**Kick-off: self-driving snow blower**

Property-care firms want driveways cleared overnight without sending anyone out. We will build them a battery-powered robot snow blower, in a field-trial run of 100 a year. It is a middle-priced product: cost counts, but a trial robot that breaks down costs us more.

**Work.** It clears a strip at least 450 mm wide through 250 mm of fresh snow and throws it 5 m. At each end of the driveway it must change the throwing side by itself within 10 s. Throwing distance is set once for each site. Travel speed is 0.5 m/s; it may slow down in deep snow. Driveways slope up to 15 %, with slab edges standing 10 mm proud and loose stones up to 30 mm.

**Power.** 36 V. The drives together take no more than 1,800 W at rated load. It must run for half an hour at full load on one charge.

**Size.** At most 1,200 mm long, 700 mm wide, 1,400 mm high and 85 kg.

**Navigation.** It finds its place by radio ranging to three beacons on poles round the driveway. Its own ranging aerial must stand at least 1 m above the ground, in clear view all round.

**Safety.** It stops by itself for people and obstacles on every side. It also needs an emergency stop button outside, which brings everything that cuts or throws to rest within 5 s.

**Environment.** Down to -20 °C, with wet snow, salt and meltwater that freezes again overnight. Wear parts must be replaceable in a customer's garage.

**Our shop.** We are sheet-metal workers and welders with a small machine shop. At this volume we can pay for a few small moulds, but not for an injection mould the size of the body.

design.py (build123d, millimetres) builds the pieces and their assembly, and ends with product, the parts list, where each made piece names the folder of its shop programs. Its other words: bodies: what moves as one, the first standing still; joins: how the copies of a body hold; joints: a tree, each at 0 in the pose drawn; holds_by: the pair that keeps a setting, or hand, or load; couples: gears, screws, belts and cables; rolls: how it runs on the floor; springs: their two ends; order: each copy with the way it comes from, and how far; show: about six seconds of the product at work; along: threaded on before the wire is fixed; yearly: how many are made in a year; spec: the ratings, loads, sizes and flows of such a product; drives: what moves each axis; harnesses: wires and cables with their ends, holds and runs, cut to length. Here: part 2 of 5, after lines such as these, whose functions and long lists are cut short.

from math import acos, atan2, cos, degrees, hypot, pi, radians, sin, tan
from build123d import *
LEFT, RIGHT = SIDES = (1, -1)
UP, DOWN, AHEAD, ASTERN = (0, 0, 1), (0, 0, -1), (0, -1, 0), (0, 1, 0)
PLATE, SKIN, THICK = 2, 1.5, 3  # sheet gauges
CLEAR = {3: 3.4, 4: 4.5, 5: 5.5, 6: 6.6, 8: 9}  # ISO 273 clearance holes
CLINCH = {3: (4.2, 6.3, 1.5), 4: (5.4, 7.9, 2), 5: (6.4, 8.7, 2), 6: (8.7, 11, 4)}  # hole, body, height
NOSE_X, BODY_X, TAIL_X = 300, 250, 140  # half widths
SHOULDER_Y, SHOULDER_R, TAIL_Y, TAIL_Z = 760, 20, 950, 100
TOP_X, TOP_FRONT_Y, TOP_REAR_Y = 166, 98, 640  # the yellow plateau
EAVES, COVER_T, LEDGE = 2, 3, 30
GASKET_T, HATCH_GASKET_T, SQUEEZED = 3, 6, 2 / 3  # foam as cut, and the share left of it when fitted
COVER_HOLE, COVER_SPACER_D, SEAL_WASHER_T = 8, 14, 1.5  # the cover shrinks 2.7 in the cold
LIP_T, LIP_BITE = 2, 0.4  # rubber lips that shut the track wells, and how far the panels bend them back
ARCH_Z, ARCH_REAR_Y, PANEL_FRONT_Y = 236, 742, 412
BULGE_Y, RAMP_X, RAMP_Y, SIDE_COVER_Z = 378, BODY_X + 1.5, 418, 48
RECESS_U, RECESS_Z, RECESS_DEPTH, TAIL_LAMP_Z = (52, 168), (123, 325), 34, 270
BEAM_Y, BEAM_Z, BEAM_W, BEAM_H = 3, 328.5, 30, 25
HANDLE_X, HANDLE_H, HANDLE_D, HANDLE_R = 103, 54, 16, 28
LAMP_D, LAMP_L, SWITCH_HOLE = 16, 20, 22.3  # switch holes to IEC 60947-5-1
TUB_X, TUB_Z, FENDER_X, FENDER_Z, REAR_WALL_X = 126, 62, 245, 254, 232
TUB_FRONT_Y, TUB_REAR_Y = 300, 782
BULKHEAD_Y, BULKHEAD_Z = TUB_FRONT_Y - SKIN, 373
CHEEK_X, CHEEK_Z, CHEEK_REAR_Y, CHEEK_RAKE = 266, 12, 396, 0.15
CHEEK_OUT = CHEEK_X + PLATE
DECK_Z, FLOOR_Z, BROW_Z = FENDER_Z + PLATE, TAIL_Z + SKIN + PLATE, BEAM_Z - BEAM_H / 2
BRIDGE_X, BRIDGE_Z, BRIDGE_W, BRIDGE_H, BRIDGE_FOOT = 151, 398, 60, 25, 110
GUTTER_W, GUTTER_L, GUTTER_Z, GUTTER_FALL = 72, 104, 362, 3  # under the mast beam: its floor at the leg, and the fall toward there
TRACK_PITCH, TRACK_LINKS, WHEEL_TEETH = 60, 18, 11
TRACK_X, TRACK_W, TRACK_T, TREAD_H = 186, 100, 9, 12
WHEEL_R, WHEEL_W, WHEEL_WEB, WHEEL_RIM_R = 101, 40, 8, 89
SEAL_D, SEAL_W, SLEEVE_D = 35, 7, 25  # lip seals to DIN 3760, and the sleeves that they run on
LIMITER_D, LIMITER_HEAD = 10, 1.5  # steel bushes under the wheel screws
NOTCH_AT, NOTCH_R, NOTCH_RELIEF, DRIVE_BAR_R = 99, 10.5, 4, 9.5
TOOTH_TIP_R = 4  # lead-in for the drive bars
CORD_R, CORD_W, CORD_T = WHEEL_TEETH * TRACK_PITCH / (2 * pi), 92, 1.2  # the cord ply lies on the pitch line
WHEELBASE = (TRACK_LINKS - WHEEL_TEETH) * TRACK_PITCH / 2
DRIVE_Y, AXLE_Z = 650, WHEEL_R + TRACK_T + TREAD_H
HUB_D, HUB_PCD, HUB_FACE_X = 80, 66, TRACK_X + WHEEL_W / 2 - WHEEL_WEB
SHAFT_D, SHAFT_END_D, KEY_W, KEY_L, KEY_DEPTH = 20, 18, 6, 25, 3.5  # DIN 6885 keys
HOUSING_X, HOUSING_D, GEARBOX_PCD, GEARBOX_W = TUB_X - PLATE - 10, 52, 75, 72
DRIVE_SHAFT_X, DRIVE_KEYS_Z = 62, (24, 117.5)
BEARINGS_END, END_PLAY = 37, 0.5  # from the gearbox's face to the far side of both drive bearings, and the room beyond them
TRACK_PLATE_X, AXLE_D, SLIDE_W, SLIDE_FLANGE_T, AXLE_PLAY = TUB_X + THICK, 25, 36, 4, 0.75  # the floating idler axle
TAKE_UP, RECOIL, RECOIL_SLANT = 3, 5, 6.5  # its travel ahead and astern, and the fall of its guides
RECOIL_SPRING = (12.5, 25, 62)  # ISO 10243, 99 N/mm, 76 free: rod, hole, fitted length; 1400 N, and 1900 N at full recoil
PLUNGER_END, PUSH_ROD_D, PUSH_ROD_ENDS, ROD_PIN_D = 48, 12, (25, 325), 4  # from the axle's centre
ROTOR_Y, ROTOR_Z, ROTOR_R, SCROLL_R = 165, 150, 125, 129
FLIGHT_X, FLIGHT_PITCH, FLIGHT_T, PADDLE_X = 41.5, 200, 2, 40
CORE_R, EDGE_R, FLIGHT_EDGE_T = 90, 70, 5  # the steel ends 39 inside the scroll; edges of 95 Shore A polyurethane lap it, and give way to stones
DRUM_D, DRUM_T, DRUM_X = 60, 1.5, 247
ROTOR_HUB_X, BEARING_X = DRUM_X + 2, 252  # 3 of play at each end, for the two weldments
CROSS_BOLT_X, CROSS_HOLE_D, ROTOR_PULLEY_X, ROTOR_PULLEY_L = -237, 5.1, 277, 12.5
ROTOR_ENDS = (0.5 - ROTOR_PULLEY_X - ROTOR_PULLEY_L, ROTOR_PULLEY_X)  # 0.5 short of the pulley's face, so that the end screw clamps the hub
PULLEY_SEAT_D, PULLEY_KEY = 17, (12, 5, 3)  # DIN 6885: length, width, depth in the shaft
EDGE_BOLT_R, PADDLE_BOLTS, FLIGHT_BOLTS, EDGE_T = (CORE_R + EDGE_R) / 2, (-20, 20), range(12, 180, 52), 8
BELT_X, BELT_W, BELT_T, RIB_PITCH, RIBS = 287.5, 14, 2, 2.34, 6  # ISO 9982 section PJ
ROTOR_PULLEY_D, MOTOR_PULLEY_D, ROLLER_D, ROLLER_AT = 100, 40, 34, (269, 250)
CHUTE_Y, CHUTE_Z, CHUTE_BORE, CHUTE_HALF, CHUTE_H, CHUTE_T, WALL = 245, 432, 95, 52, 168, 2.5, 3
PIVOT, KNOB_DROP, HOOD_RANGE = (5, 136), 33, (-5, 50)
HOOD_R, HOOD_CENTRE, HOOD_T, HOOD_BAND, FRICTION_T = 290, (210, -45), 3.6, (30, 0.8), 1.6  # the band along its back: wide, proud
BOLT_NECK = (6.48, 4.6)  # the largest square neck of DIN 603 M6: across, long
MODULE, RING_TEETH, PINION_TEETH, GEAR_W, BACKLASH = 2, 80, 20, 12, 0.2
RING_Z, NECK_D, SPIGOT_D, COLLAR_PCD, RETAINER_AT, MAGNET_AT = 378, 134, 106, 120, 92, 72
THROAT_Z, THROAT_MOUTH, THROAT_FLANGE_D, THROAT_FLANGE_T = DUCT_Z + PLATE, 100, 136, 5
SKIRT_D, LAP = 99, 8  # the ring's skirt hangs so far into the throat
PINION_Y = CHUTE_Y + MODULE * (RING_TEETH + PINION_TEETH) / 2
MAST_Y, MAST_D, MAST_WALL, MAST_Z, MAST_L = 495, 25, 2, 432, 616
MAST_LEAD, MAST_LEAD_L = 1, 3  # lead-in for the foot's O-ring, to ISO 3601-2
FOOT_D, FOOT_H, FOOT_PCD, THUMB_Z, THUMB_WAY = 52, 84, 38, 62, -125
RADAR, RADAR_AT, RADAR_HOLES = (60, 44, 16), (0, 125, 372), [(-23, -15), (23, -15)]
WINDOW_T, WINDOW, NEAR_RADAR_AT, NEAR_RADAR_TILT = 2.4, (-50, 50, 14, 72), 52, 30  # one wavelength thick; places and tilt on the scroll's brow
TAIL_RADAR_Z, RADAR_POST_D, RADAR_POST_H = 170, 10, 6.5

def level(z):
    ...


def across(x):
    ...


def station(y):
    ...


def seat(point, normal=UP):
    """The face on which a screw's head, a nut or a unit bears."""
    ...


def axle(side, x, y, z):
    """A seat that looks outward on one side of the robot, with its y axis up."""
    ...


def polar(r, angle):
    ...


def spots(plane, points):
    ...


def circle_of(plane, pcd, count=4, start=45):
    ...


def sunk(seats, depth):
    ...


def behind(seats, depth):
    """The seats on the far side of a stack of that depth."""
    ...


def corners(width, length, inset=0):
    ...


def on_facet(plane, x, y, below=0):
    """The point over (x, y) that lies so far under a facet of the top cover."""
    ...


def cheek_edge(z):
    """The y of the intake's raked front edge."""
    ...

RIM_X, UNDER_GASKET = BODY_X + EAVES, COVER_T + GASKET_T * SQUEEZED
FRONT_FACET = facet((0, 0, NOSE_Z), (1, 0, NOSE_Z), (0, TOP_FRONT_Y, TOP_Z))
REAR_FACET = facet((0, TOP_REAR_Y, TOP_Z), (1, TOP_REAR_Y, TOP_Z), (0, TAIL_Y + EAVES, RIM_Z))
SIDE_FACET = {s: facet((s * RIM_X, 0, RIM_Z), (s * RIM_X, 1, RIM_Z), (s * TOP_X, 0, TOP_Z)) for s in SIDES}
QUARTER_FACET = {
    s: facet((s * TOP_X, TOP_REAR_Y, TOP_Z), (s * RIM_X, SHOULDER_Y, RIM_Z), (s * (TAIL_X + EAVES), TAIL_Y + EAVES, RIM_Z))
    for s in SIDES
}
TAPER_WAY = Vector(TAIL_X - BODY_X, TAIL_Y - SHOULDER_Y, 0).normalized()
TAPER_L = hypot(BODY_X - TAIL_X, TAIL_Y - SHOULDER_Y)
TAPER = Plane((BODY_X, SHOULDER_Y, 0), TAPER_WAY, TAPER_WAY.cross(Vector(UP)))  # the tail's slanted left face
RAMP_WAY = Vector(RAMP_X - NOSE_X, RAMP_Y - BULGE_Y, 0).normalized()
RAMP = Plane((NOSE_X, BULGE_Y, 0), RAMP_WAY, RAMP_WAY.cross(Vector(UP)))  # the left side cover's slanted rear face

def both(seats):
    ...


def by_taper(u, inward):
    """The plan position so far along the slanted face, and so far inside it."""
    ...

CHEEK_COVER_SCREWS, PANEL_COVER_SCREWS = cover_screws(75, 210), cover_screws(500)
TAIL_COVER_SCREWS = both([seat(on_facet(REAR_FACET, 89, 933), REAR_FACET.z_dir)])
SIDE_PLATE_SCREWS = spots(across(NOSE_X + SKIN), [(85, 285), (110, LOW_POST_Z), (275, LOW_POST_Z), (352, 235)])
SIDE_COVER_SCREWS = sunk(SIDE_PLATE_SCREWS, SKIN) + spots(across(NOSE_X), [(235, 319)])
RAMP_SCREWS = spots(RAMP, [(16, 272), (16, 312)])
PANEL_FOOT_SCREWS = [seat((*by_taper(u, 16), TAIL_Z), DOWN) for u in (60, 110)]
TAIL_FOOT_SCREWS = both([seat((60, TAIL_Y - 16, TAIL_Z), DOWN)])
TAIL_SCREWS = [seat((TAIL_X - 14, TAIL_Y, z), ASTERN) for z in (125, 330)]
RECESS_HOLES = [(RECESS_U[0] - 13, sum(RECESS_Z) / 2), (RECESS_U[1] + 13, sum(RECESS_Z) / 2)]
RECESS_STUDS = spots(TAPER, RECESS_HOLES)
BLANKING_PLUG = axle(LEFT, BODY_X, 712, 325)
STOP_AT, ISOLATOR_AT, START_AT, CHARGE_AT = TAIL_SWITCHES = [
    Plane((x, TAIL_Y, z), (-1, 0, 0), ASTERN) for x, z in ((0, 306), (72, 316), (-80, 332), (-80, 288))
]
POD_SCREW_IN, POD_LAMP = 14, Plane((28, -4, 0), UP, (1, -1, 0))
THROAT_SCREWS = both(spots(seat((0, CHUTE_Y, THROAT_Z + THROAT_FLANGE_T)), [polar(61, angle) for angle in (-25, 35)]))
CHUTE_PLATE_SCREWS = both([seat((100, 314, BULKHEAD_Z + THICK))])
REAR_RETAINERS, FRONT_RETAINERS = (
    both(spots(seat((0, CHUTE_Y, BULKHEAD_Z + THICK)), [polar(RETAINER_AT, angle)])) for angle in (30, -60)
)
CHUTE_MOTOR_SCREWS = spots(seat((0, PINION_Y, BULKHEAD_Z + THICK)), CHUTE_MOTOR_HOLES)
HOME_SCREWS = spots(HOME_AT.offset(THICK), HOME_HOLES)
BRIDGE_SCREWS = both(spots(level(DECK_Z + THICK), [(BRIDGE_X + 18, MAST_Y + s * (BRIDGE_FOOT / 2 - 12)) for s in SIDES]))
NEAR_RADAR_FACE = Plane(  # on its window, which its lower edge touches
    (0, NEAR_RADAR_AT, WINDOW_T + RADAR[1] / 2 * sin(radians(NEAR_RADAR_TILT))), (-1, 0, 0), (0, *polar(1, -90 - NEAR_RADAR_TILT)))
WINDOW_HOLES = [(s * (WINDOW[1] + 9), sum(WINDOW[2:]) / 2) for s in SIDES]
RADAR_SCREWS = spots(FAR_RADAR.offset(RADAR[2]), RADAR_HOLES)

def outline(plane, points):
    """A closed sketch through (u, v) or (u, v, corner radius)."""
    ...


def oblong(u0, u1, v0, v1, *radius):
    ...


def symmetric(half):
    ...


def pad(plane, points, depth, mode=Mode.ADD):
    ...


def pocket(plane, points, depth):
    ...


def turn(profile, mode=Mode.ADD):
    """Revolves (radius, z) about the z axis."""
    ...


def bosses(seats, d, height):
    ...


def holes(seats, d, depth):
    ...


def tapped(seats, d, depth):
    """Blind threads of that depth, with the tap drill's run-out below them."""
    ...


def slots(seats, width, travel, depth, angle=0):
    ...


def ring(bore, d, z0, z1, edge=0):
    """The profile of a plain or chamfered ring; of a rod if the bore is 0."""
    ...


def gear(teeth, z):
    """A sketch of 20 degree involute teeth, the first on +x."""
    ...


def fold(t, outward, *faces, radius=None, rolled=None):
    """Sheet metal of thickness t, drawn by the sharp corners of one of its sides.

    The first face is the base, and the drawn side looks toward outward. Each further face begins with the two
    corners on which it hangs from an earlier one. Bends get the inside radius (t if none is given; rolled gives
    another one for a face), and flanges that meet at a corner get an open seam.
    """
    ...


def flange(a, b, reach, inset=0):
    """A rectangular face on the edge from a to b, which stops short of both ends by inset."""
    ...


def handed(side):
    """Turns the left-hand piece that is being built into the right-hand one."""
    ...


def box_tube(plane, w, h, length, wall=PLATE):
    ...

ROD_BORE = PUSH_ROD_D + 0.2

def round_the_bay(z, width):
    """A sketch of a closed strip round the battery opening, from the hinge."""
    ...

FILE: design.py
def make_side_cover(side):
    """Bulges over the cheek; the right one guards the belt."""
    top = lambda x, y: on_facet(SIDE_FACET[LEFT], x, y, COVER_T + 0.3)
    depth, inner = NOSE_X - CHEEK_OUT - 0.5, RAMP_X
    front = lambda z: (NOSE_X, cheek_edge(z) + 35, z)
    a, b, c = front(top(NOSE_X, 0)[2]), top(NOSE_X, BULGE_Y), (NOSE_X, BULGE_Y, ARCH_Z)
    d, e = (NOSE_X, 296, SIDE_COVER_Z), front(SIDE_COVER_Z)
    f, g = (Vector(c) + Vector(inner - NOSE_X, RAMP_Y - BULGE_Y) * share for share in (0.1, 0.95))
    sill = flange(d, e, (-depth, 0, 0), 5)
    under = [(x, y, ARCH_Z) for x, y in ((g.X, CHEEK_REAR_Y), (CHEEK_OUT + 1, CHEEK_REAR_Y), (CHEEK_OUT + 1, BULGE_Y + 4))]
    slant = Plane(Vector(d) - (depth, 0, 0), Vector(c) - d, (1, 0, 0))
    shield = [slant.from_local_coords(p) for p in ((42, 0), (199, 0), (199, 9), (150, 28), (98, 28), (42, 9))]  # over the cheek's cut-out
    with BuildPart() as part:
        fold(SKIN, (1, 0, 0), [a, b, c, d, e],
             [a, b, top(inner, RAMP_Y), top(inner, a[1])],
             [b, c, (inner, RAMP_Y, ARCH_Z), top(inner, RAMP_Y)],
             [f, g, *under],
             flange(c, d, (-depth, 0, 0), 5),
             [*sill[:2], sill[2] + (0, -depth, 0), sill[3]],
             flange(front(SIDE_COVER_Z + 4), front(BROW_Z - 6), (1 - depth, 1 - depth, 0)), shield)
        holes(SIDE_COVER_SCREWS + RAMP_SCREWS, CLEAR[5], SKIN)
        handed(side)
    return part.part


def make_side_plate():
    """Raised plate on either side cover; it is drawn in its left-hand place."""
    with BuildPart() as part:
        pad(across(NOSE_X), [(70, 302, 4), (96, 60, 4), (290, 60, 4), (366, ARCH_Z, 4), (366, 302, 4)], SKIN)
        holes(SIDE_PLATE_SCREWS, CLEAR[5], SKIN)
    return part.part


LAP_Y = RAMP_Y + (BODY_X - RAMP_X) * RAMP_WAY.Y / RAMP_WAY.X + SKIN / RAMP_WAY.X  # where the side panel turns out under the side cover
SIDE_LEDGE = [(BODY_X, LAP_Y + 2), (BODY_X, SHOULDER_Y - 8), (BODY_X - LEDGE, SHOULDER_Y - 50), (BODY_X - LEDGE, LAP_Y + 2)]


def make_side_panel(side):
    """Wheel arch, slanted tail face, and the flanges that carry cover, side cover and tail panel.

    All its screws are outside. With the side cover off it draws out down the slope of its ledge, under the top cover, and frees the track.
    """
    ledge = [on_facet(SIDE_FACET[LEFT], x, y, UNDER_GASKET) for x, y in SIDE_LEDGE]
    top, tail = ledge[0][2], by_taper(TAPER_L - SKIN / TAPER_WAY.Y, 0)
    shoulder = (BODY_X, SHOULDER_Y)
    with BuildPart() as part:
        fold(SKIN, (1, 0, 0), [(BODY_X, y, z) for y, z in oblong(LAP_Y, SHOULDER_Y, TAIL_Z, top)], ledge,
             flange((BODY_X, LAP_Y, DECK_Z + 4), (BODY_X, LAP_Y, 324), RAMP_WAY * -57),
             [(*shoulder, TAIL_Z), (*shoulder, top), (*tail, top + 0.4), (*tail, TAIL_Z)],  # its edge runs 2 under the cover
             flange((*by_taper(44, 0), TAIL_Z), (*by_taper(122, 0), TAIL_Z), TAPER.z_dir * -26),
             flange((*tail, TAIL_Z + 16), (*tail, top - 8), (-26, 0, 0)), rolled={3: SHOULDER_R})
        pocket(across(BODY_X), [(0, 0), (ARCH_REAR_Y, 0), (ARCH_REAR_Y, ARCH_Z, 95), (0, ARCH_Z)], -SKIN)
        pocket(TAPER, oblong(*RECESS_U, *RECESS_Z, 1), -SKIN)
        holes(RECESS_STUDS, 5, SKIN)
        holes(PANEL_FOOT_SCREWS, 6, SKIN)
        holes(sunk(PANEL_COVER_SCREWS, UNDER_GASKET) + sunk(TAIL_SCREWS + RAMP_SCREWS, SKIN), CLINCH[5][0], SKIN)
        holes([BLANKING_PLUG], 25, SKIN)
        handed(side)
    return part.part


def make_tail_panel():
    ledge = [on_facet(REAR_FACET, x, y, UNDER_GASKET) for x, y in oblong(-TAIL_X + 4, TAIL_X - 4, TAIL_Y, TAIL_Y - LEDGE)]
    with BuildPart() as part:
        fold(SKIN, ASTERN, [(x, TAIL_Y, z) for x, z in oblong(-TAIL_X, TAIL_X, TAIL_Z, ledge[0][2])], ledge,
             flange((-TAIL_X, TAIL_Y, TAIL_Z), (TAIL_X, TAIL_Y, TAIL_Z), (0, -26, 0), 4))
        holes(TAIL_SWITCHES, SWITCH_HOLE, SKIN)
        holes(both(TAIL_SCREWS) + TAIL_FOOT_SCREWS, 6, SKIN)
        holes(sunk(TAIL_COVER_SCREWS, UNDER_GASKET), CLINCH[5][0], SKIN)
    return part.part


def under_facet(plane, side=LEFT):
    """The middle plane of a foam strip under a left-hand facet; on the right the strip is turned over."""
    middle = plane.offset(-COVER_T - GASKET_T / 2)
    origin, along, normal = (Vector(side * v.X, v.Y, v.Z) for v in (middle.origin, middle.x_dir, middle.z_dir))
    return Plane(origin, along, normal * side)


def shoulder_crease(x):
    return x, TOP_REAR_Y + (x - TOP_X) * (SHOULDER_Y - TOP_REAR_Y) / (RIM_X - TOP_X)


def tail_crease(y):
    return TOP_X + (y - TOP_REAR_Y) * (TAIL_X + EAVES - TOP_X) / (TAIL_Y + EAVES - TOP_REAR_Y), y


def make_gasket(plane, plan, screws=()):
    """Closed-cell foam that sticks under the cover's edge; the strips butt along the cover's creases"""
    middle = under_facet(plane)
    flat = lambda point: tuple(middle.to_local_coords(Vector(point)))[:2]
    with BuildPart() as part:
        pad(level(-GASKET_T / 2), [flat(on_facet(middle, *at)) for at in plan], GASKET_T)
        for screw in screws:
            holes(spots(level(GASKET_T / 2), [flat(screw.origin)]), COVER_SPACER_D, GASKET_T)
    return part.part


def make_side_gasket():
    inner, front = BODY_X - LEDGE + 3, 60
    return make_gasket(SIDE_FACET[LEFT], [(inner, front), (BODY_X, front), shoulder_crease(BODY_X), shoulder_crease(inner)],
                       CHEEK_COVER_SCREWS + PANEL_COVER_SCREWS)


def make_tail_gasket():
    return make_gasket(REAR_FACET, symmetric([tail_crease(TAIL_Y - LEDGE + 1), tail_crease(TAIL_Y - 2)]), TAIL_COVER_SCREWS)


def make_quarter_gasket():
    """The edge of the tail's slanted face presses into it."""
    return make_gasket(QUARTER_FACET[LEFT], [shoulder_crease(BODY_X - 6), shoulder_crease(BODY_X + 1), tail_crease(TAIL_Y - 1), tail_crease(TAIL_Y - 24)])


NOSE_GASKET = [(11.5, 0), (17.5, 0), *[(y, on_facet(FRONT_FACET, 0, y, COVER_T / 2)[2] - BEAM_Z - BEAM_H / 2) for y in (17.5, 11.5)]]


def make_nose_gasket():
    """Foam wedge on the front beam, under the cover's nose"""
    with BuildPart() as part:
        pad(across(-CHEEK_X), NOSE_GASKET, 2 * CHEEK_X)
    return part.part


def make_fender_lip():
    """Shuts the gap between a fender's edge and the panels; the right one is turned over"""
    inside = SKIN - LIP_BITE
    ramp = lambda u: tuple(RAMP.from_local_coords((u, 0, -inside)))[:2]
    with BuildPart() as part:
        pad(level(-LIP_T / 2), [(BODY_X, CHEEK_REAR_Y), (CHEEK_OUT, CHEEK_REAR_Y), ramp(40), ramp(65), (BODY_X - inside, SHOULDER_Y - 0.3, SHOULDER_R),
                                by_taper(26, inside), (REAR_WALL_X - 12, TUB_REAR_Y), (FENDER_X - 12, SHOULDER_Y - 6, 8), (FENDER_X - 12, PANEL_FRONT_Y, 8)], LIP_T)
    return part.part


def make_wall_lip():
    """Shuts the gap between the rear wall's edge and the side panel"""
    with BuildPart() as part:
        pad(level(-LIP_T / 2), oblong(REAR_WALL_X - 14, by_taper(26, SKIN - LIP_BITE)[0], TAIL_Z + SKIN, FENDER_Z), LIP_T)
    return part.part


def make_hatch_gasket():
    with BuildPart() as part:
        extrude(round_the_bay(0, 7), amount=HATCH_GASKET_T)
    return part.part


def make_wiper(d):
    """A rubber ring on the cover that hugs what comes through it"""
    with BuildPart() as part:
        turn(ring(d - 1, d + 22, 0, PLATE))
    return part.part


def make_chute_wiper():
    return make_wiper(NECK_D)


def make_mast_wiper():
    return make_wiper(FOOT_D)


RECESS_WEDGE = [(RECESS_U[0] - 4, 0), (RECESS_U[1] - 12, -RECESS_DEPTH), (RECESS_U[1], 0)]
RECESS_RUN = RECESS_WEDGE[1][0] - RECESS_WEDGE[0][0]
TAIL_LAMP = seat((RECESS_WEDGE[0][0] + 0.75 * RECESS_RUN, TAIL_LAMP_Z, -0.75 * RECESS_DEPTH), (RECESS_DEPTH, 0, RECESS_RUN))
TAIL_RADAR_FACE = {  # behind either recess, with its socket up
    s: Plane((s * (RECESS_WEDGE[0][0] + 0.3 * RECESS_RUN), TAIL_RADAR_Z, -0.3 * RECESS_DEPTH), (-RECESS_RUN, 0, s * RECESS_DEPTH),
             (s * RECESS_DEPTH, 0, RECESS_RUN)).offset(-RADAR_POST_H) for s in SIDES
}


def radar_posts(face, height):
    """Two posts in front of a radar's face; it bears on their inserts, which stand 0.2 proud."""
    bosses(spots(face.offset(0.2), RADAR_HOLES), RADAR_POST_D, height)
    holes(behind(spots(face, RADAR_HOLES), 0), 5, 5)


def make_radar_window():
    """Bedded in sealant on the scroll's brow; it aims the near radar 39 degrees down, past the rotor at the ground ahead"""
    x0, x1, y0, y1 = WINDOW
    with BuildPart() as part:
        radar_posts(NEAR_RADAR_FACE, RADAR[1])
        split(bisect_by=level(WINDOW_T), keep=Keep.TOP)
        pad(level(0), oblong(x0 - 18, x1 + 18, y0 - 9, y1 + 9, 6), WINDOW_T)
        holes(spots(level(WINDOW_T), WINDOW_HOLES), CLEAR[5], WINDOW_T)
    return part.part


def make_lamp_recess(side):
    """A wedge-shaped pocket that shelters the tail lamp, and is the window of a radar; z = 0 is the tail's slanted face."""
    (u0, u1), (z0, z1) = RECESS_U, RECESS_Z
    with BuildPart() as part:
        pad(level(-SKIN), oblong(u0 - 20, u1 + 20, z0 - 8, z1 + 8, 6), -WALL)
        pad(station(z1 + WALL), [(u0 - 4, -WALL), (u1 - 10, -RECESS_DEPTH - 4, 3), (u1 + 2.5, -WALL)], z1 - z0 + 2 * WALL)
        pocket(station(z1), RECESS_WEDGE, z1 - z0)
        holes(spots(level(-SKIN), RECESS_HOLES), CLEAR[5], WALL)
        holes([TAIL_LAMP], LAMP_D + 0.3, 8)
        radar_posts(TAIL_RADAR_FACE[LEFT], RADAR_POST_H - 1)
        handed(side)
    return part.part


def make_lamp_pod():
    """Plugs into either end of the front beam, and holds an amber lamp that looks out diagonally."""
    y, z = BEAM_W / 2 - PLATE - 0.3, BEAM_H / 2 - PLATE - 0.3
    with BuildPart() as part:
        pad(level(-BEAM_H / 2), [(0, -BEAM_W / 2), (16, -BEAM_W / 2), (32, 1), (32, 28, 3), (10, 28), (0, 18)], BEAM_H)
        pad(across(0), oblong(-y, y, -z, z, 2), -24)
        chamfer(part.faces().sort_by(Axis.X)[0].edges(), 1)
        bosses([POD_LAMP.offset(-14)], 34, 12)
        with Locations(POD_LAMP.offset(-1)):
            Cone(17, 15, 2)
        holes([POD_LAMP], LAMP_D + 0.3, LAMP_L + 2)
        holes([POD_LAMP], 10, 45)
        holes([seat((-POD_SCREW_IN, -y, 0), AHEAD)], 2.3, 10)
    return part.part


HANDLE_THREADS = [seat((s * HANDLE_X, 0, 0), DOWN) for s in SIDES]


def make_handle():
    with BuildPart() as part:
        with BuildLine(Plane.XZ):
            FilletPolyline((-HANDLE_X, 0), (-HANDLE_X, HANDLE_H), (HANDLE_X, HANDLE_H), (HANDLE_X, 0), radius=HANDLE_R)
        with BuildSketch(HANDLE_THREADS[1]):
            Circle(HANDLE_D / 2)
        sweep()
        tapped(HANDLE_THREADS, 8, 17)
    return part.part


# ---------------------------------------------------------------- track units


def along_track(s):
    """The frame at s along the cord line from the rearmost point: x points outward, from the wheels' centre line."""
    arc, half = pi * CORD_R, WHEELBASE / 2
    lap, s = divmod(s + arc / 2, arc + WHEELBASE)
    place = Pos(half, 0) * Rot(0, 0, degrees(s / CORD_R) - 90) if s <= arc else Pos(half - (s - arc), 0) * Rot(0, 0, 90)
    return Rot(0, 0, 180 * lap) * place


def track_lugs(z, shift, points):
    """One lug outline at every link, so many pitches past its drive bar."""
    with BuildSketch(level(z)) as sketch:
        with Locations(*[along_track((k + shift) * TRACK_PITCH) for k in range(TRACK_LINKS)]):
            Polygon(*points, align=None)
    return sketch.sketch


HORN = [(WHEEL_R + 1, -9), (WHEEL_R + 1, 9), (WHEEL_R - 19, 4), (WHEEL_R - 19, -4)]
HORN_GAP, HORN_W = WHEEL_W / 2 + 2, 22
HORN_AT = {s: 0.5 + s * 0.16 for s in SIDES}  # beside each tooth of the wheels; the two rows are staggered, so that the mould parts


def make_track_cord():
    """Endless ply of wound aramid cord, which holds the track's pitch under load"""
    with BuildPart() as part:
        with BuildSketch():
            SlotCenterToCenter(WHEELBASE, 2 * CORD_R + CORD_T)
            SlotCenterToCenter(WHEELBASE, 2 * CORD_R - CORD_T, mode=Mode.SUBTRACT)
        extrude(amount=CORD_W / 2, both=True)
    return part.part


def make_track():
    """Endless rubber belt with staggered treads, drive bars and guide horns, vulcanised round its cord ply."""
    back = WHEEL_R + TRACK_T
    tread = [(back - 1, -8), (AXLE_Z, -4.5), (AXLE_Z, 4.5), (back - 1, 8)]
    with BuildPart() as part:
        with BuildSketch():
            SlotCenterToCenter(WHEELBASE, 2 * back)
            SlotCenterToCenter(WHEELBASE, 2 * WHEEL_R, mode=Mode.SUBTRACT)
        extrude(amount=TRACK_W / 2, both=True)
        with BuildSketch():
            with Locations(*[along_track(k * TRACK_PITCH) * Pos(NOTCH_AT, 0) for k in range(TRACK_LINKS)]):
                Circle(DRIVE_BAR_R)
        extrude(amount=HORN_GAP, both=True)
        for s in SIDES:
            extrude(track_lugs(0, s / 4, tread), amount=s * TRACK_W / 2)
            extrude(track_lugs(s * HORN_GAP, HORN_AT[s], HORN), amount=s * HORN_W)
            forks = track_lugs(s * TRACK_W / 2, 0, oblong(CORD_R - 2, CORD_R + 2, -2, 2))  # the mould holds the ply by its edges
            extrude(forks, amount=-s * ((TRACK_W - CORD_W) / 2 + 2), mode=Mode.SUBTRACT)
        add(make_track_cord(), mode=Mode.SUBTRACT)
    return part.part


WHEEL_PANEL = [(*polar(r, 180 / WHEEL_TEETH + a), 4.5) for r, a in ((46, -11), (82, -13), (82, 13), (46, 11))]
WHEEL_PANEL_DEPTH, WHEEL_DISH = 3, WHEEL_WEB + 2
WHEEL_BLANK = [(SEAL_D / 2, 0), (WHEEL_R, 0), (WHEEL_R, -WHEEL_W), (WHEEL_RIM_R, -WHEEL_W), (WHEEL_RIM_R - 1, -WHEEL_DISH - 8),
               (WHEEL_RIM_R - 14, -WHEEL_DISH), (HUB_D / 2 + 0.5, -WHEEL_DISH), (HUB_D / 2, 0.5 - WHEEL_DISH), (HUB_D / 2, -WHEEL_WEB),
               (SEAL_D / 2, -WHEEL_WEB)]


def make_track_wheel():
    """Sprocket and idler alike: a dished wheel whose ribbed outer face lies at z = 0.

    The notches end 5 under the drive bars and break through the rim, so that the bars press snow out into the open dish.
    The teeth have rounded tips, over which the loaded bars slide in and out.
    """
    with BuildPart() as part:
        turn(WHEEL_BLANK)
        holes(circle_of(level(0), HUB_PCD), LIMITER_D, WHEEL_W)
        for face in (level(0).rotated((0, 0, 360 * k / WHEEL_TEETH)) for k in range(WHEEL_TEETH)):
            slots(spots(face, [(NOTCH_AT, 0)]), 2 * NOTCH_R, 2 * NOTCH_RELIEF, WHEEL_W)
            pocket(face, WHEEL_PANEL, -WHEEL_PANEL_DEPTH)
        fillet(part.edges().filter_by(Axis.Z).group_by(lambda edge: round(hypot(edge.center().X, edge.center().Y)))[-1], TOOTH_TIP_R)
    return part.part


HUB_FLANGE_T, HUB_SCREWS = 10, circle_of(level(0), HUB_PCD)
HUB_FLANGE = [(HUB_D / 2 - 0.6, -HUB_FLANGE_T), (HUB_D / 2 - 0.1, 0.5 - HUB_FLANGE_T), (HUB_D / 2 - 0.1, -0.5), (HUB_D / 2 - 0.6, 0)]
DRIVE_HUB_L, IDLER_HUB_L = 36, 34


def keyway(bore, width, z0, z1):
    """DIN 6885 keyway through a hub, toward +x."""
    pocket(level(z0), oblong(0, keyway_top(bore, width), -width / 2, width / 2), z1 - z0)


def keyway_top(bore, width):
    return bore / 2 + width / 2 - 0.2


def make_drive_hub():
    r, z = SHAFT_END_D / 2, -DRIVE_HUB_L
    with BuildPart() as part:
        turn([(r + 0.3, z), (18.5, z), (19, z + 0.5), (19, -HUB_FLANGE_T), *HUB_FLANGE, (r + 0.3, 0), (r, -0.3), (r, z + 0.3)])
        keyway(SHAFT_END_D, KEY_W, z, 0)
        holes(HUB_SCREWS, 6, HUB_FLANGE_T)
    return part.part


def make_idler_hub():
    """A greased cup for two 6004 bearings (42 H7), shut by a lip seal at its back and by another in the wheel's eye."""
    r = SEAL_D / 2
    with BuildPart() as part:
        turn([(r + 0.5, -IDLER_HUB_L), (25.5, -IDLER_HUB_L), (26, 0.5 - IDLER_HUB_L), (26, -HUB_FLANGE_T), *HUB_FLANGE, (21.5, 0), (21, -0.5),
              (21, -24), (r, -24), (r, 1 - IDLER_HUB_L)])
        holes(HUB_SCREWS, 6, HUB_FLANGE_T)
    return part.part


HOUSING_SCREWS = circle_of(level(10), GEARBOX_PCD)


def make_bearing_housing():
    """Two 6004 bearings (42 H7) and a 25 x 35 x 7 lip seal; the gearbox's spigot shuts the bore, and the outboard bearing floats."""
    r, depth = HOUSING_D / 2, BEARINGS_END + END_PLAY
    with BuildPart() as part:
        turn([(21.5, 0), (43.5, 0), (44, 0.5), (44, 9.5), (43.5, 10), (r, 10), (r, 45), (r - 1, 46),
              (18, 46), (17.5, 45), (17.5, depth), (21, depth), (21, 0.5)])
        holes(HOUSING_SCREWS, CLEAR[6], 10)
    return part.part


DRIVE_SHAFT_L = HUB_FACE_X - DRIVE_SHAFT_X - 1
DRIVE_SHAFT_ENDS = [seat((0, 0, 0), DOWN), level(DRIVE_SHAFT_L)]
DRIVE_KEY_SEATS = [Plane((SHAFT_END_D / 2, 0, z), UP, (1, 0, 0)) for z in DRIVE_KEYS_Z]


def make_drive_shaft():
    """Ends 18 g6, bearing seats 20 k5, and a collar between the bearings."""
    end, journal, top = SHAFT_END_D / 2 - 0.01, SHAFT_D / 2 + 0.005, DRIVE_SHAFT_L
    with BuildPart() as part:
        turn([(0, 0), (end - 1, 0), (end, 1), (end, 53), (journal, 55), (journal, 67), (12.25, 67), (12.25, 77), (journal, 77),
              (journal, 98.5), (journal - 0.2, 99), (end, 99), (end, top - 1), (end - 1, top), (0, top)])
        slots(DRIVE_KEY_SEATS, KEY_W, KEY_L - KEY_W, KEY_DEPTH)
        tapped(DRIVE_SHAFT_ENDS, 8, 17)
    return part.part


def make_drive_spacer():
    """The end screw clamps the hub through it to the outboard bearing; it is the land of the housing's lip seal"""
    r, bore, length = SLEEVE_D / 2, SHAFT_D / 2 + 0.025, HUB_FACE_X - DRIVE_HUB_L - HOUSING_X - BEARINGS_END
    with BuildPart() as part:
        turn([(bore + 0.3, 0), (r - 0.5, 0), (r, 1.5), (r, length - 0.2), (r - 0.2, length), (bore + 0.2, length), (bore, length - 0.2), (bore, 0.3)])
    return part.part


IDLER_AXLE_X, AXLE_SHOULDER_X = HUB_FACE_X - 1.5, TRACK_PLATE_X + SLIDE_FLANGE_T + AXLE_PLAY
IDLER_AXLE_ENDS = [seat((0, 0, s * IDLER_AXLE_X), (0, 0, s)) for s in SIDES]
DIMPLE, DIMPLE_D, DIMPLE_DEPTH, DIMPLE_POINT = across(AXLE_D / 2), 8, 2.5, 2.4  # takes the plunger's nose


def make_idler_axle():
    """Ends 20 g6; its end screws clamp bearings and spacers to its shoulders. Pushed in its middle, it tensions both tracks alike."""
    end, r = SHAFT_D / 2 - 0.005, AXLE_D / 2
    half = [(r, AXLE_SHOULDER_X - 0.5), (r - 0.5, AXLE_SHOULDER_X), (end, AXLE_SHOULDER_X), (end, IDLER_AXLE_X - 1), (end - 1, IDLER_AXLE_X),
            (0, IDLER_AXLE_X)]
    with BuildPart() as part:
        turn(half + [(radius, -z) for radius, z in reversed(half)])
        tapped(IDLER_AXLE_ENDS, 8, 17)
        holes([DIMPLE], DIMPLE_D, DIMPLE_DEPTH)
        with Locations(DIMPLE.offset(-DIMPLE_DEPTH - DIMPLE_POINT / 2)):
            Cone(0, DIMPLE_D / 2, DIMPLE_POINT, mode=Mode.SUBTRACT)
    return part.part


SPRING_SEAT, SPRING_WASHER_T = PLUNGER_END + RECOIL_SPRING[2], 2.5
ROD_PIN = seat((PUSH_ROD_D / 2, 0, SPRING_SEAT + SPRING_WASHER_T + ROD_PIN_D / 2), (1, 0, 0))
PLUNGER_FLOOR = PUSH_ROD_ENDS[0] - RECOIL - 1
SLIDE_FLANGE, SLIDE_BLOCK, SLIDE_L, SLIDE_BORE = oblong(-30, 30, -23, 23, 6), [(*p, 3) for p in corners(SLIDE_W, SLIDE_W)], 6, AXLE_D - 0.1
AXLE_CAP_FLOOR = 4

def make_plunger():
    """Slides on the push rod's front end, and leads the spring's force into the idler axle"""
    nose, r, bore = DIMPLE_D / 2 - 0.1, RECOIL_SPRING[1] / 2 - 0.5, ROD_BORE / 2
    on_point = lambda radius: (radius, AXLE_D / 2 - DIMPLE_DEPTH - DIMPLE_POINT * (1 - 2 * radius / DIMPLE_D))
    face = AXLE_D / 2 + 0.5
    with BuildPart() as part:
        turn([(0, on_point(1.5)[1]), on_point(1.5), on_point(nose), (nose, face), (r - 1, face), (r, face + 1), (r, PLUNGER_END - 0.5),
              (r - 0.5, PLUNGER_END), (bore + 0.5, PLUNGER_END), (bore, PLUNGER_END - 0.5), (bore, PLUNGER_FLOOR), (0, PLUNGER_FLOOR)])
    return part.part


def make_push_rod():
    """Runs between the gearboxes. The jack screw, screwed home from behind, sets the spring's preload; 18 turned out, it frees the tracks."""
    with BuildPart() as part:
        turn(ring(0, PUSH_ROD_D, *PUSH_ROD_ENDS))
        holes([ROD_PIN], ROD_PIN_D, PUSH_ROD_D)
    return part.part


def make_slot_cover():
    """Carries the idler axle in the tub's window; it is pressed along the axle until its flange shuts the window"""
    with BuildPart() as part:
        pad(level(0), SLIDE_FLANGE, SLIDE_FLANGE_T)
        pad(level(0), SLIDE_BLOCK, -SLIDE_L)
        holes([level(SLIDE_FLANGE_T)], SLIDE_BORE, SLIDE_FLANGE_T + SLIDE_L)
    return part.part


def make_axle_cap():
    """Bears on the outer bearing, and is the land of the wheel's lip seal."""
    r = SLEEVE_D / 2
    with BuildPart() as part:
        turn([(4.1, 0), (r - 0.5, 0), (r, 1), (r, WHEEL_WEB - 0.5), (r - 0.5, WHEEL_WEB), (8, WHEEL_WEB), (8, AXLE_CAP_FLOOR), (4.1, AXLE_CAP_FLOOR)])
    return part.part


def make_idler_spacer():
    """Bears on the inner bearing, and is the land of the hub's lip seal; its collar leads side thrust into the slot cover."""
    r, bore, length = SLEEVE_D / 2, SHAFT_D / 2 + 0.05, HUB_FACE_X - 24 - AXLE_SHOULDER_X
    with BuildPart() as part:
        turn([(bore + 0.5, 0), (r + 3, 0), (r + 3, THICK), (r, THICK), (r, length - 1), (r - 0.5, length), (bore, length), (bore, 0.5)])
    return part.part


def make_end_washer():
    with BuildPart() as part:
        turn(ring(8.5, 26, 0, THICK))
    return part.part


# ---------------------------------------------------------------- rotor and belt


DRUM_CROSS_HOLES, HUB_CROSS_HOLES = (
    [seat((0, s * DRUM_D / 2, z), (0, s, 0)) for s in SIDES] for z in (CROSS_BOLT_X, -CROSS_BOLT_X - ROTOR_HUB_X)
)
ROTOR_HUB_BORE, ROTOR_HUB_L, ROTOR_PLUG_L = SHAFT_D + 0.03, 20, 10


def make_drum():
    """Core of the welded rotor, which is balanced in two planes to ISO 21940 G16 by grinding its stays."""
    with BuildPart() as part:
        turn(ring(DRUM_D - 2 * DRUM_T, DRUM_D, -DRUM_X, DRUM_X))
        holes(DRUM_CROSS_HOLES, CROSS_HOLE_D, DRUM_D / 2)
    return part.part


def drum_end(length):
    """The profile of a plug whose shoulder stops on the drum's end; its outer face lies at z = 0."""
    r, plug, end = ROTOR_HUB_BORE / 2, DRUM_D / 2 - DRUM_T - 0.1, DRUM_X - ROTOR_HUB_X
    return [(r + 1, -length), (plug - 0.5, -length), (plug, 0.5 - length), (plug, end), (plug + 1, end), (plug + 1, 0),
            (r + 0.5, 0), (r, -0.5), (r, 1 - length)]


def make_rotor_hub():
    """The driven end, with one cross bolt. In a jam the edges fold, the belt slips and the driver trips."""
    with BuildPart() as part:
        turn(drum_end(ROTOR_HUB_L))
        holes(HUB_CROSS_HOLES, CROSS_HOLE_D, DRUM_D / 2)
    return part.part


def make_rotor_plug():
    """The far end, which floats on the shaft."""
    with BuildPart() as part:
        turn(drum_end(ROTOR_PLUG_L))
    return part.part


FLIGHT_RADII, EDGE_RADII, EDGE_SPAN = (DRUM_D / 2 + 0.1, 38, 51, EDGE_R, CORE_R), (EDGE_R, CORE_R, ROTOR_R), (1.5, 178)


def flight_face(radii, off):
    """The face so far off a flight's middle, in a plane through the axis: the steeper the flight, the longer the cut through it."""
    return [(r, off * hypot(1, FLIGHT_PITCH / (2 * pi * r))) for r in radii]


def flight_bolts(side):
    """Seats on a flight's outboard face."""
    lead = degrees(atan2(FLIGHT_PITCH, 2 * pi * EDGE_BOLT_R))
    return [Plane(Rot(0, 0, side * angle) * Pos(EDGE_BOLT_R, 0, FLIGHT_PITCH * angle / 360) * Rot(side * lead, 0, 0)).offset(FLIGHT_T / 2)
            for angle in FLIGHT_BOLTS]


def helicoid(section, side, start=0, angle=180):
    """A section screwed along the z axis, right-handed for the left side."""
    with BuildPart() as part:
        with BuildLine():
            Helix(FLIGHT_PITCH, FLIGHT_PITCH * angle / 360, ROTOR_R, lefthand=side == RIGHT)
        sweep(outline(Plane.XZ, section), is_frenet=True)
    return Pos(0, 0, FLIGHT_PITCH * start / 360) * Rot(0, 0, side * start) * part.part


def make_flight(side):
    """Half a turn of solid flight, less the root gap of its butt weld."""
    with BuildPart() as part:
        add(helicoid(flight_face(FLIGHT_RADII, -FLIGHT_T / 2) + flight_face(FLIGHT_RADII, FLIGHT_T / 2)[::-1], side, angle=179.8))
        holes(sunk(flight_bolts(side), -1), CLINCH[5][0], FLIGHT_T + 2)
    return part.part


def make_flight_edge(side):
    """Bolted to the face that pushes the snow; it shares the flight's origin."""
    with BuildPart() as part:
        add(helicoid(flight_face(EDGE_RADII, -FLIGHT_T / 2 - FLIGHT_EDGE_T) + flight_face(EDGE_RADII, -FLIGHT_T / 2)[::-1], side, *EDGE_SPAN))
        holes(flight_bolts(side), CLEAR[5], FLIGHT_T + FLIGHT_EDGE_T + 1)
    return part.part


def make_flight_stay():
    """Gusset between the drum and a flight's leading end; its x axis is the rotor's radius, and y = 0 the drum's end."""
    with BuildPart() as part:
        pad(level(-THICK / 2), [(DRUM_D / 2, 0), (DRUM_D / 2, -45), (CORE_R, -14, 2), (CORE_R, 0, 2)], THICK)
    return part.part


PADDLE_EDGE = (EDGE_R, ROTOR_R, PADDLE_X - FLIGHT_EDGE_T, EDGE_T)  # it fits between the flights' edges


def paddle_bolts(face):
    return spots(face, [(EDGE_BOLT_R, y) for y in PADDLE_BOLTS])


def paddle_strip(r0, r1, half, t, *corner):
    """Its x axis is the rotor's radius."""
    with BuildPart() as part:
        pad(level(0), oblong(r0, r1, -half, half, *corner), t)
        holes(paddle_bolts(level(t)), CLEAR[6], t)
    return part.part


def make_paddle():
    return paddle_strip(DRUM_D / 2, CORE_R, PADDLE_X, THICK, 2)


def make_paddle_edge():
    return paddle_strip(*PADDLE_EDGE)


def make_clamp_bar():
    return paddle_strip(EDGE_R, CORE_R, PADDLE_EDGE[2], PLATE, 2)


ROTOR_SHAFT_END = seat((0, 0, ROTOR_ENDS[0]), DOWN)
SHAFT_CROSS_HOLE = seat((SHAFT_D / 2, 0, CROSS_BOLT_X), (1, 0, 0))
ROTOR_KEY_SEAT = Plane((PULLEY_SEAT_D / 2, 0, ROTOR_ENDS[0] + PULLEY_KEY[0] / 2), UP, (1, 0, 0))


def make_rotor_shaft():
    """Ground 20 h6 bar, as the insert bearings ask; their set screws hold it wherever the cheeks stand. The pulley's seat is 17 j6."""
    (start, end), r = ROTOR_ENDS, PULLEY_SEAT_D / 2
    with BuildPart() as part:
        turn([(0, start), (r - 0.5, start), (r, start + 0.5), (r, -ROTOR_PULLEY_X), (SHAFT_D / 2, -ROTOR_PULLEY_X), (SHAFT_D / 2, end - 1),
              (SHAFT_D / 2 - 1, end), (0, end)])
        slots([ROTOR_KEY_SEAT], PULLEY_KEY[1], PULLEY_KEY[0], PULLEY_KEY[2])
        slots([ROTOR_KEY_SEAT.offset(2)], PULLEY_KEY[1], PULLEY_KEY[0], 2)  # the cutter's run-out in the shoulder
        holes([SHAFT_CROSS_HOLE], CROSS_HOLE_D, SHAFT_D)
        tapped([ROTOR_SHAFT_END], 8, 17)
    return part.part


GROOVE_DEPTH, GROOVE_ROOT = 2.1, 0.5


def groove_centres(middle):
    return [middle + (k - (RIBS - 1) / 2) * RIB_PITCH for k in range(RIBS)]


def belt_grooves(d, middle):
    """40 degree grooves, ISO 9982 section PJ."""
    root, mouth = GROOVE_ROOT / 2, GROOVE_ROOT / 2 + GROOVE_DEPTH * tan(radians(20))
    for z in groove_centres(middle):
        turn([(d / 2, z - mouth), (d / 2, z + mouth), (d / 2 - GROOVE_DEPTH, z + root), (d / 2 - GROOVE_DEPTH, z - root)], Mode.SUBTRACT)


MOTOR_PULLEY_X, MOTOR_SHAFT_D = 270, 14
ROTOR_PULLEY = [(PULLEY_SEAT_D / 2 + 0.3, 0), (14, 0), (14, 2), (ROTOR_PULLEY_D / 2, 2), (ROTOR_PULLEY_D / 2, 19), (43, 19), (43, ROTOR_PULLEY_L),
                (PULLEY_SEAT_D / 2 + 0.3, ROTOR_PULLEY_L), (PULLEY_SEAT_D / 2, ROTOR_PULLEY_L - 0.3), (PULLEY_SEAT_D / 2, 0.3)]
MOTOR_PULLEY = [(7.5, 0), (14.5, 0), (15, 0.5), (15, 9), (MOTOR_PULLEY_D / 2, 9), (MOTOR_PULLEY_D / 2, 26), (7.5, 26),
                (MOTOR_SHAFT_D / 2, 25.5), (MOTOR_SHAFT_D / 2, 0.5)]
PULLEY_SET_SCREW = seat((0, 15, 4.5), ASTERN)


def make_rotor_pulley():
    """Bore 17 H7; the end screw, at 12 N m, clamps its hub to the shaft's shoulder."""
    with BuildPart() as part:
        turn(ROTOR_PULLEY)
        belt_grooves(ROTOR_PULLEY_D, BELT_X - ROTOR_PULLEY_X)
        keyway(PULLEY_SEAT_D, PULLEY_KEY[1], 0, ROTOR_PULLEY_L)
    return part.part


def make_motor_pulley():
    with BuildPart() as part:
        turn(MOTOR_PULLEY)
        belt_grooves(MOTOR_PULLEY_D, BELT_X - MOTOR_PULLEY_X)
        keyway(MOTOR_SHAFT_D, 5, 0, 26)
        holes([PULLEY_SET_SCREW], 4, 10)
    return part.part


def make_belt_roller():
    """Pressed over two 6001 bearings (28 N7), with retaining compound."""
    with BuildPart() as part:
        turn([(13, -1.5), (ROLLER_D / 2 - 0.5, -1.5), (ROLLER_D / 2, -1), (ROLLER_D / 2, 16.5), (ROLLER_D / 2 - 0.5, 17),
              (14.5, 17), (13.99, 16.5), (13.99, 0), (13, 0)])
    return part.part


ROLLER_GAP = BELT_X - 8 - CHEEK_OUT
ROLLER_PIN_L, ROLLER_NUT_T = ROLLER_GAP + 17.5, 6


def make_roller_pin():
    """A countersunk screw (ISO 10642 M6) through it draws bearings and spacer against the cheek."""
    top, bore = ROLLER_PIN_L, CLEAR[6] / 2
    with BuildPart() as part:
        turn([(bore, 0), (5.5, 0), (6, 0.5), (6, top - 2), (7.75, top - 2), (7.75, top - 0.3), (7.45, top), (6.72, top), (bore, top - 6.72 + bore)])
    return part.part


def make_roller_nut():
    """Slides behind the cheek, where the scroll's back keeps it from turning: the belt is tensioned from outside."""
    with BuildPart() as part:
        pad(level(0), oblong(-20, 20, -7, 7, 2), ROLLER_NUT_T)
        holes([level(ROLLER_NUT_T)], 6, ROLLER_NUT_T)
    return part.part


def make_roller_spacer():
    with BuildPart() as part:
        turn(ring(12.2, 17, 0, ROLLER_GAP))
    return part.part


# ---------------------------------------------------------------- chute


THROAT_H, THROAT_FLAT_Y = RING_Z + LAP - THROAT_Z, SPIGOT_D / 2 + 0.2
THROAT = [(THROAT_MOUTH / 2, 0), (THROAT_FLANGE_D / 2, 0), (THROAT_FLANGE_D / 2, THROAT_FLANGE_T), (SPIGOT_D / 2, THROAT_FLANGE_T),
          (SPIGOT_D / 2, THROAT_H - 0.6), (SPIGOT_D / 2 - 0.6, THROAT_H), (SKIRT_D / 2 + 1, THROAT_H), (SKIRT_D / 2 + 1, THROAT_H - LAP - 2),
          (CHUTE_BORE / 2 - 0.5, THROAT_H - LAP - 6), (CHUTE_BORE / 2 - 0.5, 40)]


def make_throat():
    """Smooth round polyethylene pipe from the duct to the chute; its top centres the chute ring.

    Meltwater drips off the ring's skirt onto the slope below it, and so back into the intake.
    """
    with BuildPart() as part:
        turn(THROAT)
        split(bisect_by=station(THROAT_FLAT_Y), keep=Keep.TOP)
        holes([seat(s.origin - (0, CHUTE_Y, THROAT_Z)) for s in THROAT_SCREWS], 6, THROAT_FLANGE_T)
    return part.part


def make_chute_plate():
    """Carries the chute drive, and on its front flange the radar that looks far ahead."""
    x, y, top = RADAR[0] / 2 + 2, RADAR_AT[1], BULKHEAD_Z + THICK
    with BuildPart() as part:
        fold(THICK, UP, [(*p, top) for p in symmetric([(x, y), (x, y + 18), (64, y + 30), (90, y + 90), (112, 296), (112, 340), (48, 374)])],
             flange((-x, y, top), (x, y, top), (0, 0, -28)), radius=4)
        holes(sunk(RADAR_SCREWS, RADAR[2]), CLINCH[4][0], THICK)
        holes([seat((0, CHUTE_Y, BULKHEAD_Z + THICK))], SPIGOT_D + 0.6, THICK)
        holes([seat((0, PINION_Y, BULKHEAD_Z + THICK))], 14.3, THICK)
        holes(CHUTE_PLATE_SCREWS, 6, THICK)
        holes(REAR_RETAINERS, CLINCH[5][0], THICK)
        holes(FRONT_RETAINERS, 6, THICK)
        holes(CHUTE_MOTOR_SCREWS, CLEAR[4], THICK)
        holes(sunk(HOME_SCREWS, THICK), CLINCH[3][0], THICK)
    return part.part


def make_slide_ring():
    with BuildPart() as part:
        turn(ring(SPIGOT_D + 0.6, NECK_D, 0, PLATE))
    return part.part


RING_H, RING_TIP_R = CHUTE_Z - RING_Z, MODULE * (RING_TEETH + 2) / 2
RING_BLANK = [(CHUTE_BORE / 2 + 1, 0), (RING_TIP_R, 0), (RING_TIP_R, GEAR_W), (NECK_D / 2, GEAR_W), (NECK_D / 2, RING_H - 0.5),
              (NECK_D / 2 - 0.5, RING_H), (CHUTE_BORE / 2, RING_H), (CHUTE_BORE / 2, 4)]
RING_GROOVE = (SKIRT_D, SPIGOT_D + 0.7, 0, LAP + 1)  # takes the throat's top, and is packed with grease
RING_THREADS = circle_of(level(RING_H), COLLAR_PCD, 4, 0)
MAGNET_HOLE = 6.1
MAGNET_SEAT = seat((*polar(MAGNET_AT, 90), 0), DOWN)  # stands over the home switch when the chute looks ahead


def make_chute_ring():
    with BuildPart() as part:
        extrude(gear(RING_TEETH, 0), amount=GEAR_W)
        bosses([level(GEAR_W)], NECK_D, RING_H - GEAR_W)
        chamfer(part.faces().sort_by(Axis.Z)[-1].edges(), 0.5)
        turn([(0, 0), (0, RING_H), *RING_BLANK[6:], RING_BLANK[0]], Mode.SUBTRACT)
        turn(ring(*RING_GROOVE), Mode.SUBTRACT)
        tapped(RING_THREADS, 4, 12)
        holes([MAGNET_SEAT], MAGNET_HOLE, 3)
    return part.part


PINION_H, PINION_HUB_R, PINION_TIP_R = 19.5, 12, MODULE * (PINION_TEETH + 2) / 2
PINION_BLANK = [(4, 0), (PINION_TIP_R, 0), (PINION_TIP_R, 11), (PINION_HUB_R, 11), (PINION_HUB_R, PINION_H), (4, PINION_H)]
PINION_SET_SCREW = seat((0, PINION_HUB_R, 15.3), ASTERN)


def make_pinion():
    with BuildPart() as part:
        extrude(gear(PINION_TEETH, 0), amount=11)
        bosses([level(0)], 2 * PINION_HUB_R, PINION_H)
        holes([level(PINION_H)], 8, PINION_H)
        holes([PINION_SET_SCREW], 4, 10)
    return part.part


RETAINER_HEAD = 6
RETAINER_H = PLATE + GEAR_W + 0.3 + RETAINER_HEAD


def make_retainer():
    """Its head reaches over the ring's teeth, with 0.3 of play."""
    with BuildPart() as part:
        turn([(2.75, 0), (8, 0), (8, RETAINER_H - RETAINER_HEAD), (19, RETAINER_H - RETAINER_HEAD),
              (19, RETAINER_H - 0.5), (18.5, RETAINER_H), (2.75, RETAINER_H)])
    return part.part


COLLAR_H, COLLAR_SINK = 14, (8.5, 8)
COLLAR = [(CHUTE_BORE / 2 + 2, 0), (74, 0), (74, 4), (70.4, COLLAR_H - 1), (69, COLLAR_H), (CHUTE_BORE / 2 + 0.5, COLLAR_H),
          (CHUTE_BORE / 2 + 0.5, 1.5)]
COLLAR_SCREWS = circle_of(level(COLLAR_H), COLLAR_PCD, 4, 0)


def make_chute_collar():
    with BuildPart() as part:
        turn(COLLAR)
        holes(COLLAR_SCREWS, CLEAR[4], COLLAR_H)
        holes(COLLAR_SCREWS, *COLLAR_SINK)
    return part.part


def make_chute():
    """Upright aluminium channel, open toward +x, and welded onto its collar."""
    half, bevel = CHUTE_HALF, CHUTE_HALF - 20
    faces = [[(-half, y, z) for y, z in oblong(-bevel, bevel, COLLAR_H, CHUTE_H)]]
    for s in SIDES:
        faces.append(flange((-half, s * bevel, COLLAR_H), (-half, s * bevel, CHUTE_H), (half - bevel, s * (half - bevel), 0)))
        faces.append([(x, s * half, z) for x, z in ((-bevel, CHUTE_H), (-bevel, COLLAR_H), (44, COLLAR_H), (44, CHUTE_H - 23), (25, CHUTE_H))])
    side = Plane((PIVOT[0], half, PIVOT[1]), (1, 0, 0), AHEAD)
    neck = 3.8  # degrees that the corners of the bolt's square neck take
    with BuildPart() as part:
        fold(CHUTE_T, (-1, 0, 0), *faces, radius=4)
        holes(behind([side], 0), 6.4, 2 * half)
        with BuildSketch(side):  # the ends of this slot stop the hood
            with BuildLine(mode=Mode.PRIVATE):
                swing = CenterArc((0, 0), KNOB_DROP, -90 - HOOD_RANGE[1] - neck, HOOD_RANGE[1] - HOOD_RANGE[0] + 2 * neck)
            SlotArc(swing, 7)
        extrude(amount=2 * half, mode=Mode.SUBTRACT)
    return part.part


HOOD_HALF = CHUTE_HALF + FRICTION_T + HOOD_T
HOOD_SECTION = Plane((HOOD_CENTRE[0], 0, HOOD_CENTRE[1]), UP, (1, 0, 0))
HOOD_AXIS = Axis(HOOD_SECTION.origin, AHEAD)


def hood_sweep(half):
    """Half a section, (radius, y) from the open side to the middle of the back, mirrored and revolved."""
    with BuildPart() as part:
        revolve(outline(HOOD_SECTION, half + [(p[0], -p[1], *p[2:]) for p in reversed(half) if p[1]]), HOOD_AXIS)
    return part.part


def hood_room():
    """The inside of the hood, with 0.7 degrees of draft; it touches the friction washers."""
    back, washers = HOOD_R - 4.4, hypot(*HOOD_CENTRE) + 4
    half = lambda r: CHUTE_HALF + FRICTION_T + (washers - r) * tan(radians(0.7))
    return hood_sweep([(10, half(10)), (back - 13, half(back - 13), 4), (back, half(back) - 13, 4)])


def make_hood():
    """Curved polyethylene deflector with bevelled shoulders and a crowned back; its origin is the pivot."""
    step, band = HOOD_R - HOOD_BAND[0], HOOD_HALF + HOOD_BAND[1]
    side_view = [(-100, 8), (-62, -13, 10), (-32, -57, 20), (-2, -68, 20), (32, -54, 20), (72, 33, 100), (104, 104, 100),
                 (119, 176, 100), (117, 240), (-100, 240)]
    with BuildPart() as part:
        add(hood_sweep([(140, HOOD_HALF), (step - 0.5, HOOD_HALF), (step, band), (HOOD_R - 17, band, 4), (HOOD_R - 0.6, band - 16, 4), (HOOD_R, 0)]))
        add(hood_room(), mode=Mode.SUBTRACT)
        pad(station(band + 1), side_view, 2 * band + 2, Mode.INTERSECT)
        for s in SIDES:
            pivot, clamp = (Plane((0, s * HOOD_HALF, -drop), (1, 0, 0), (0, s, 0)) for drop in (0, KNOB_DROP))
            holes([pivot], 6.4, HOOD_T)
            pocket(clamp, corners(BOLT_NECK[0], BOLT_NECK[0], -0.25), -HOOD_T)
    return part.part


# ---------------------------------------------------------------- mast and beacon


MAST_BEAM_X = BRIDGE_X - THICK
MAST_BEAM_HOLES = [  # seats, diameter: cable, foot screws, their access holes
    ([level(BRIDGE_H / 2), *behind([level(0)], BRIDGE_H / 2)], 22),
    (circle_of(level(BRIDGE_H / 2), FOOT_PCD), CLEAR[5]),
    (behind(circle_of(level(0), FOOT_PCD), BRIDGE_H / 2), 10),
]


def make_mast_beam():
    with BuildPart() as part:
        box_tube(across(-MAST_BEAM_X), BRIDGE_W, BRIDGE_H, 2 * MAST_BEAM_X, THICK)
        for seats, d in MAST_BEAM_HOLES:
            holes(seats, d, THICK)
    return part.part


def make_mast_leg():
    """Welded to either end of the beam; its origin lies on the fender."""
    half, top = BRIDGE_FOOT / 2, BRIDGE_Z - DECK_Z
    with BuildPart() as part:
        fold(THICK, (1, 0, 0), [(0, y, z) for y, z in symmetric([(half, THICK), (half, 20), (BRIDGE_W / 2 + 4, top)])],
             flange((0, -half, THICK), (0, half, THICK), (28, 0, 0)), radius=4)
        holes([seat(s.origin - (BRIDGE_X, MAST_Y, DECK_Z)) for s in BRIDGE_SCREWS[:2]], 6, THICK)
        holes([axle(LEFT, 0, 0, GUTTER_Z + 4 - DECK_Z)], 8, THICK)  # the gutter's outlet
    return part.part


def make_mast_brace():
    """Knee between the beam and its right leg, against sway"""
    with BuildPart() as part:
        pad(station(THICK / 2), [(6, 0), (75, 0), (75, -6), (6, -90), (0, -90), (0, -6)], THICK)
    return part.part


def make_gutter():
    """Catches the dew of the cold mast beam over the power board, and leads it out through the left leg"""
    fall, wall = GUTTER_FALL / GUTTER_L, 10
    lip = MAST_BEAM_X - fall * wall
    floor = [(x, y, GUTTER_Z + fall * (lip - x)) for x, y in oblong(lip - GUTTER_L, lip, -GUTTER_W / 2, GUTTER_W / 2)]
    with BuildPart() as part:
        fold(SKIN, UP, floor, *[flange(*edge, (fall * wall, 0, wall)) for edge in (floor[:2], floor[2:])])
    return part.part


FOOT_THREADS = circle_of(seat((0, 0, 0), DOWN), FOOT_PCD)
THUMB_SEAT = seat((0, 0, THUMB_Z), (*polar(1, THUMB_WAY), 0)).offset(24)
FOOT = [(10, 0), (FOOT_D / 2 - 0.5, 0), (FOOT_D / 2, 0.5), (FOOT_D / 2, 47), (24, 49), (24, 70), (21, 73), (21, FOOT_H - 2),
        (19, FOOT_H), (13.3, FOOT_H), (12.7, FOOT_H - 1), (12.7, MAST_Z - BRIDGE_Z), (10, MAST_Z - BRIDGE_Z)]
FOOT_GROOVE = (28.2, 44, 46.5)  # for an O-ring 25 x 2, below the thumb screw: diameter, from, to
MAST = [(MAST_D / 2 - MAST_WALL, 0), (MAST_D / 2 - MAST_LEAD, 0), (MAST_D / 2, MAST_LEAD_L), (MAST_D / 2, MAST_L), (MAST_D / 2 - MAST_WALL, MAST_L)]


def make_mast_foot():
    with BuildPart() as part:
        turn(FOOT)
        turn(ring(0, *FOOT_GROOVE), Mode.SUBTRACT)
        tapped(FOOT_THREADS, 5, 12)
        holes([THUMB_SEAT], 6, 14)
    return part.part


def make_mast():
    """Steel, on a braced steel bridge; its tapered lower end eases into the foot's O-ring."""
    with BuildPart() as part:
        turn(MAST)
    return part.part
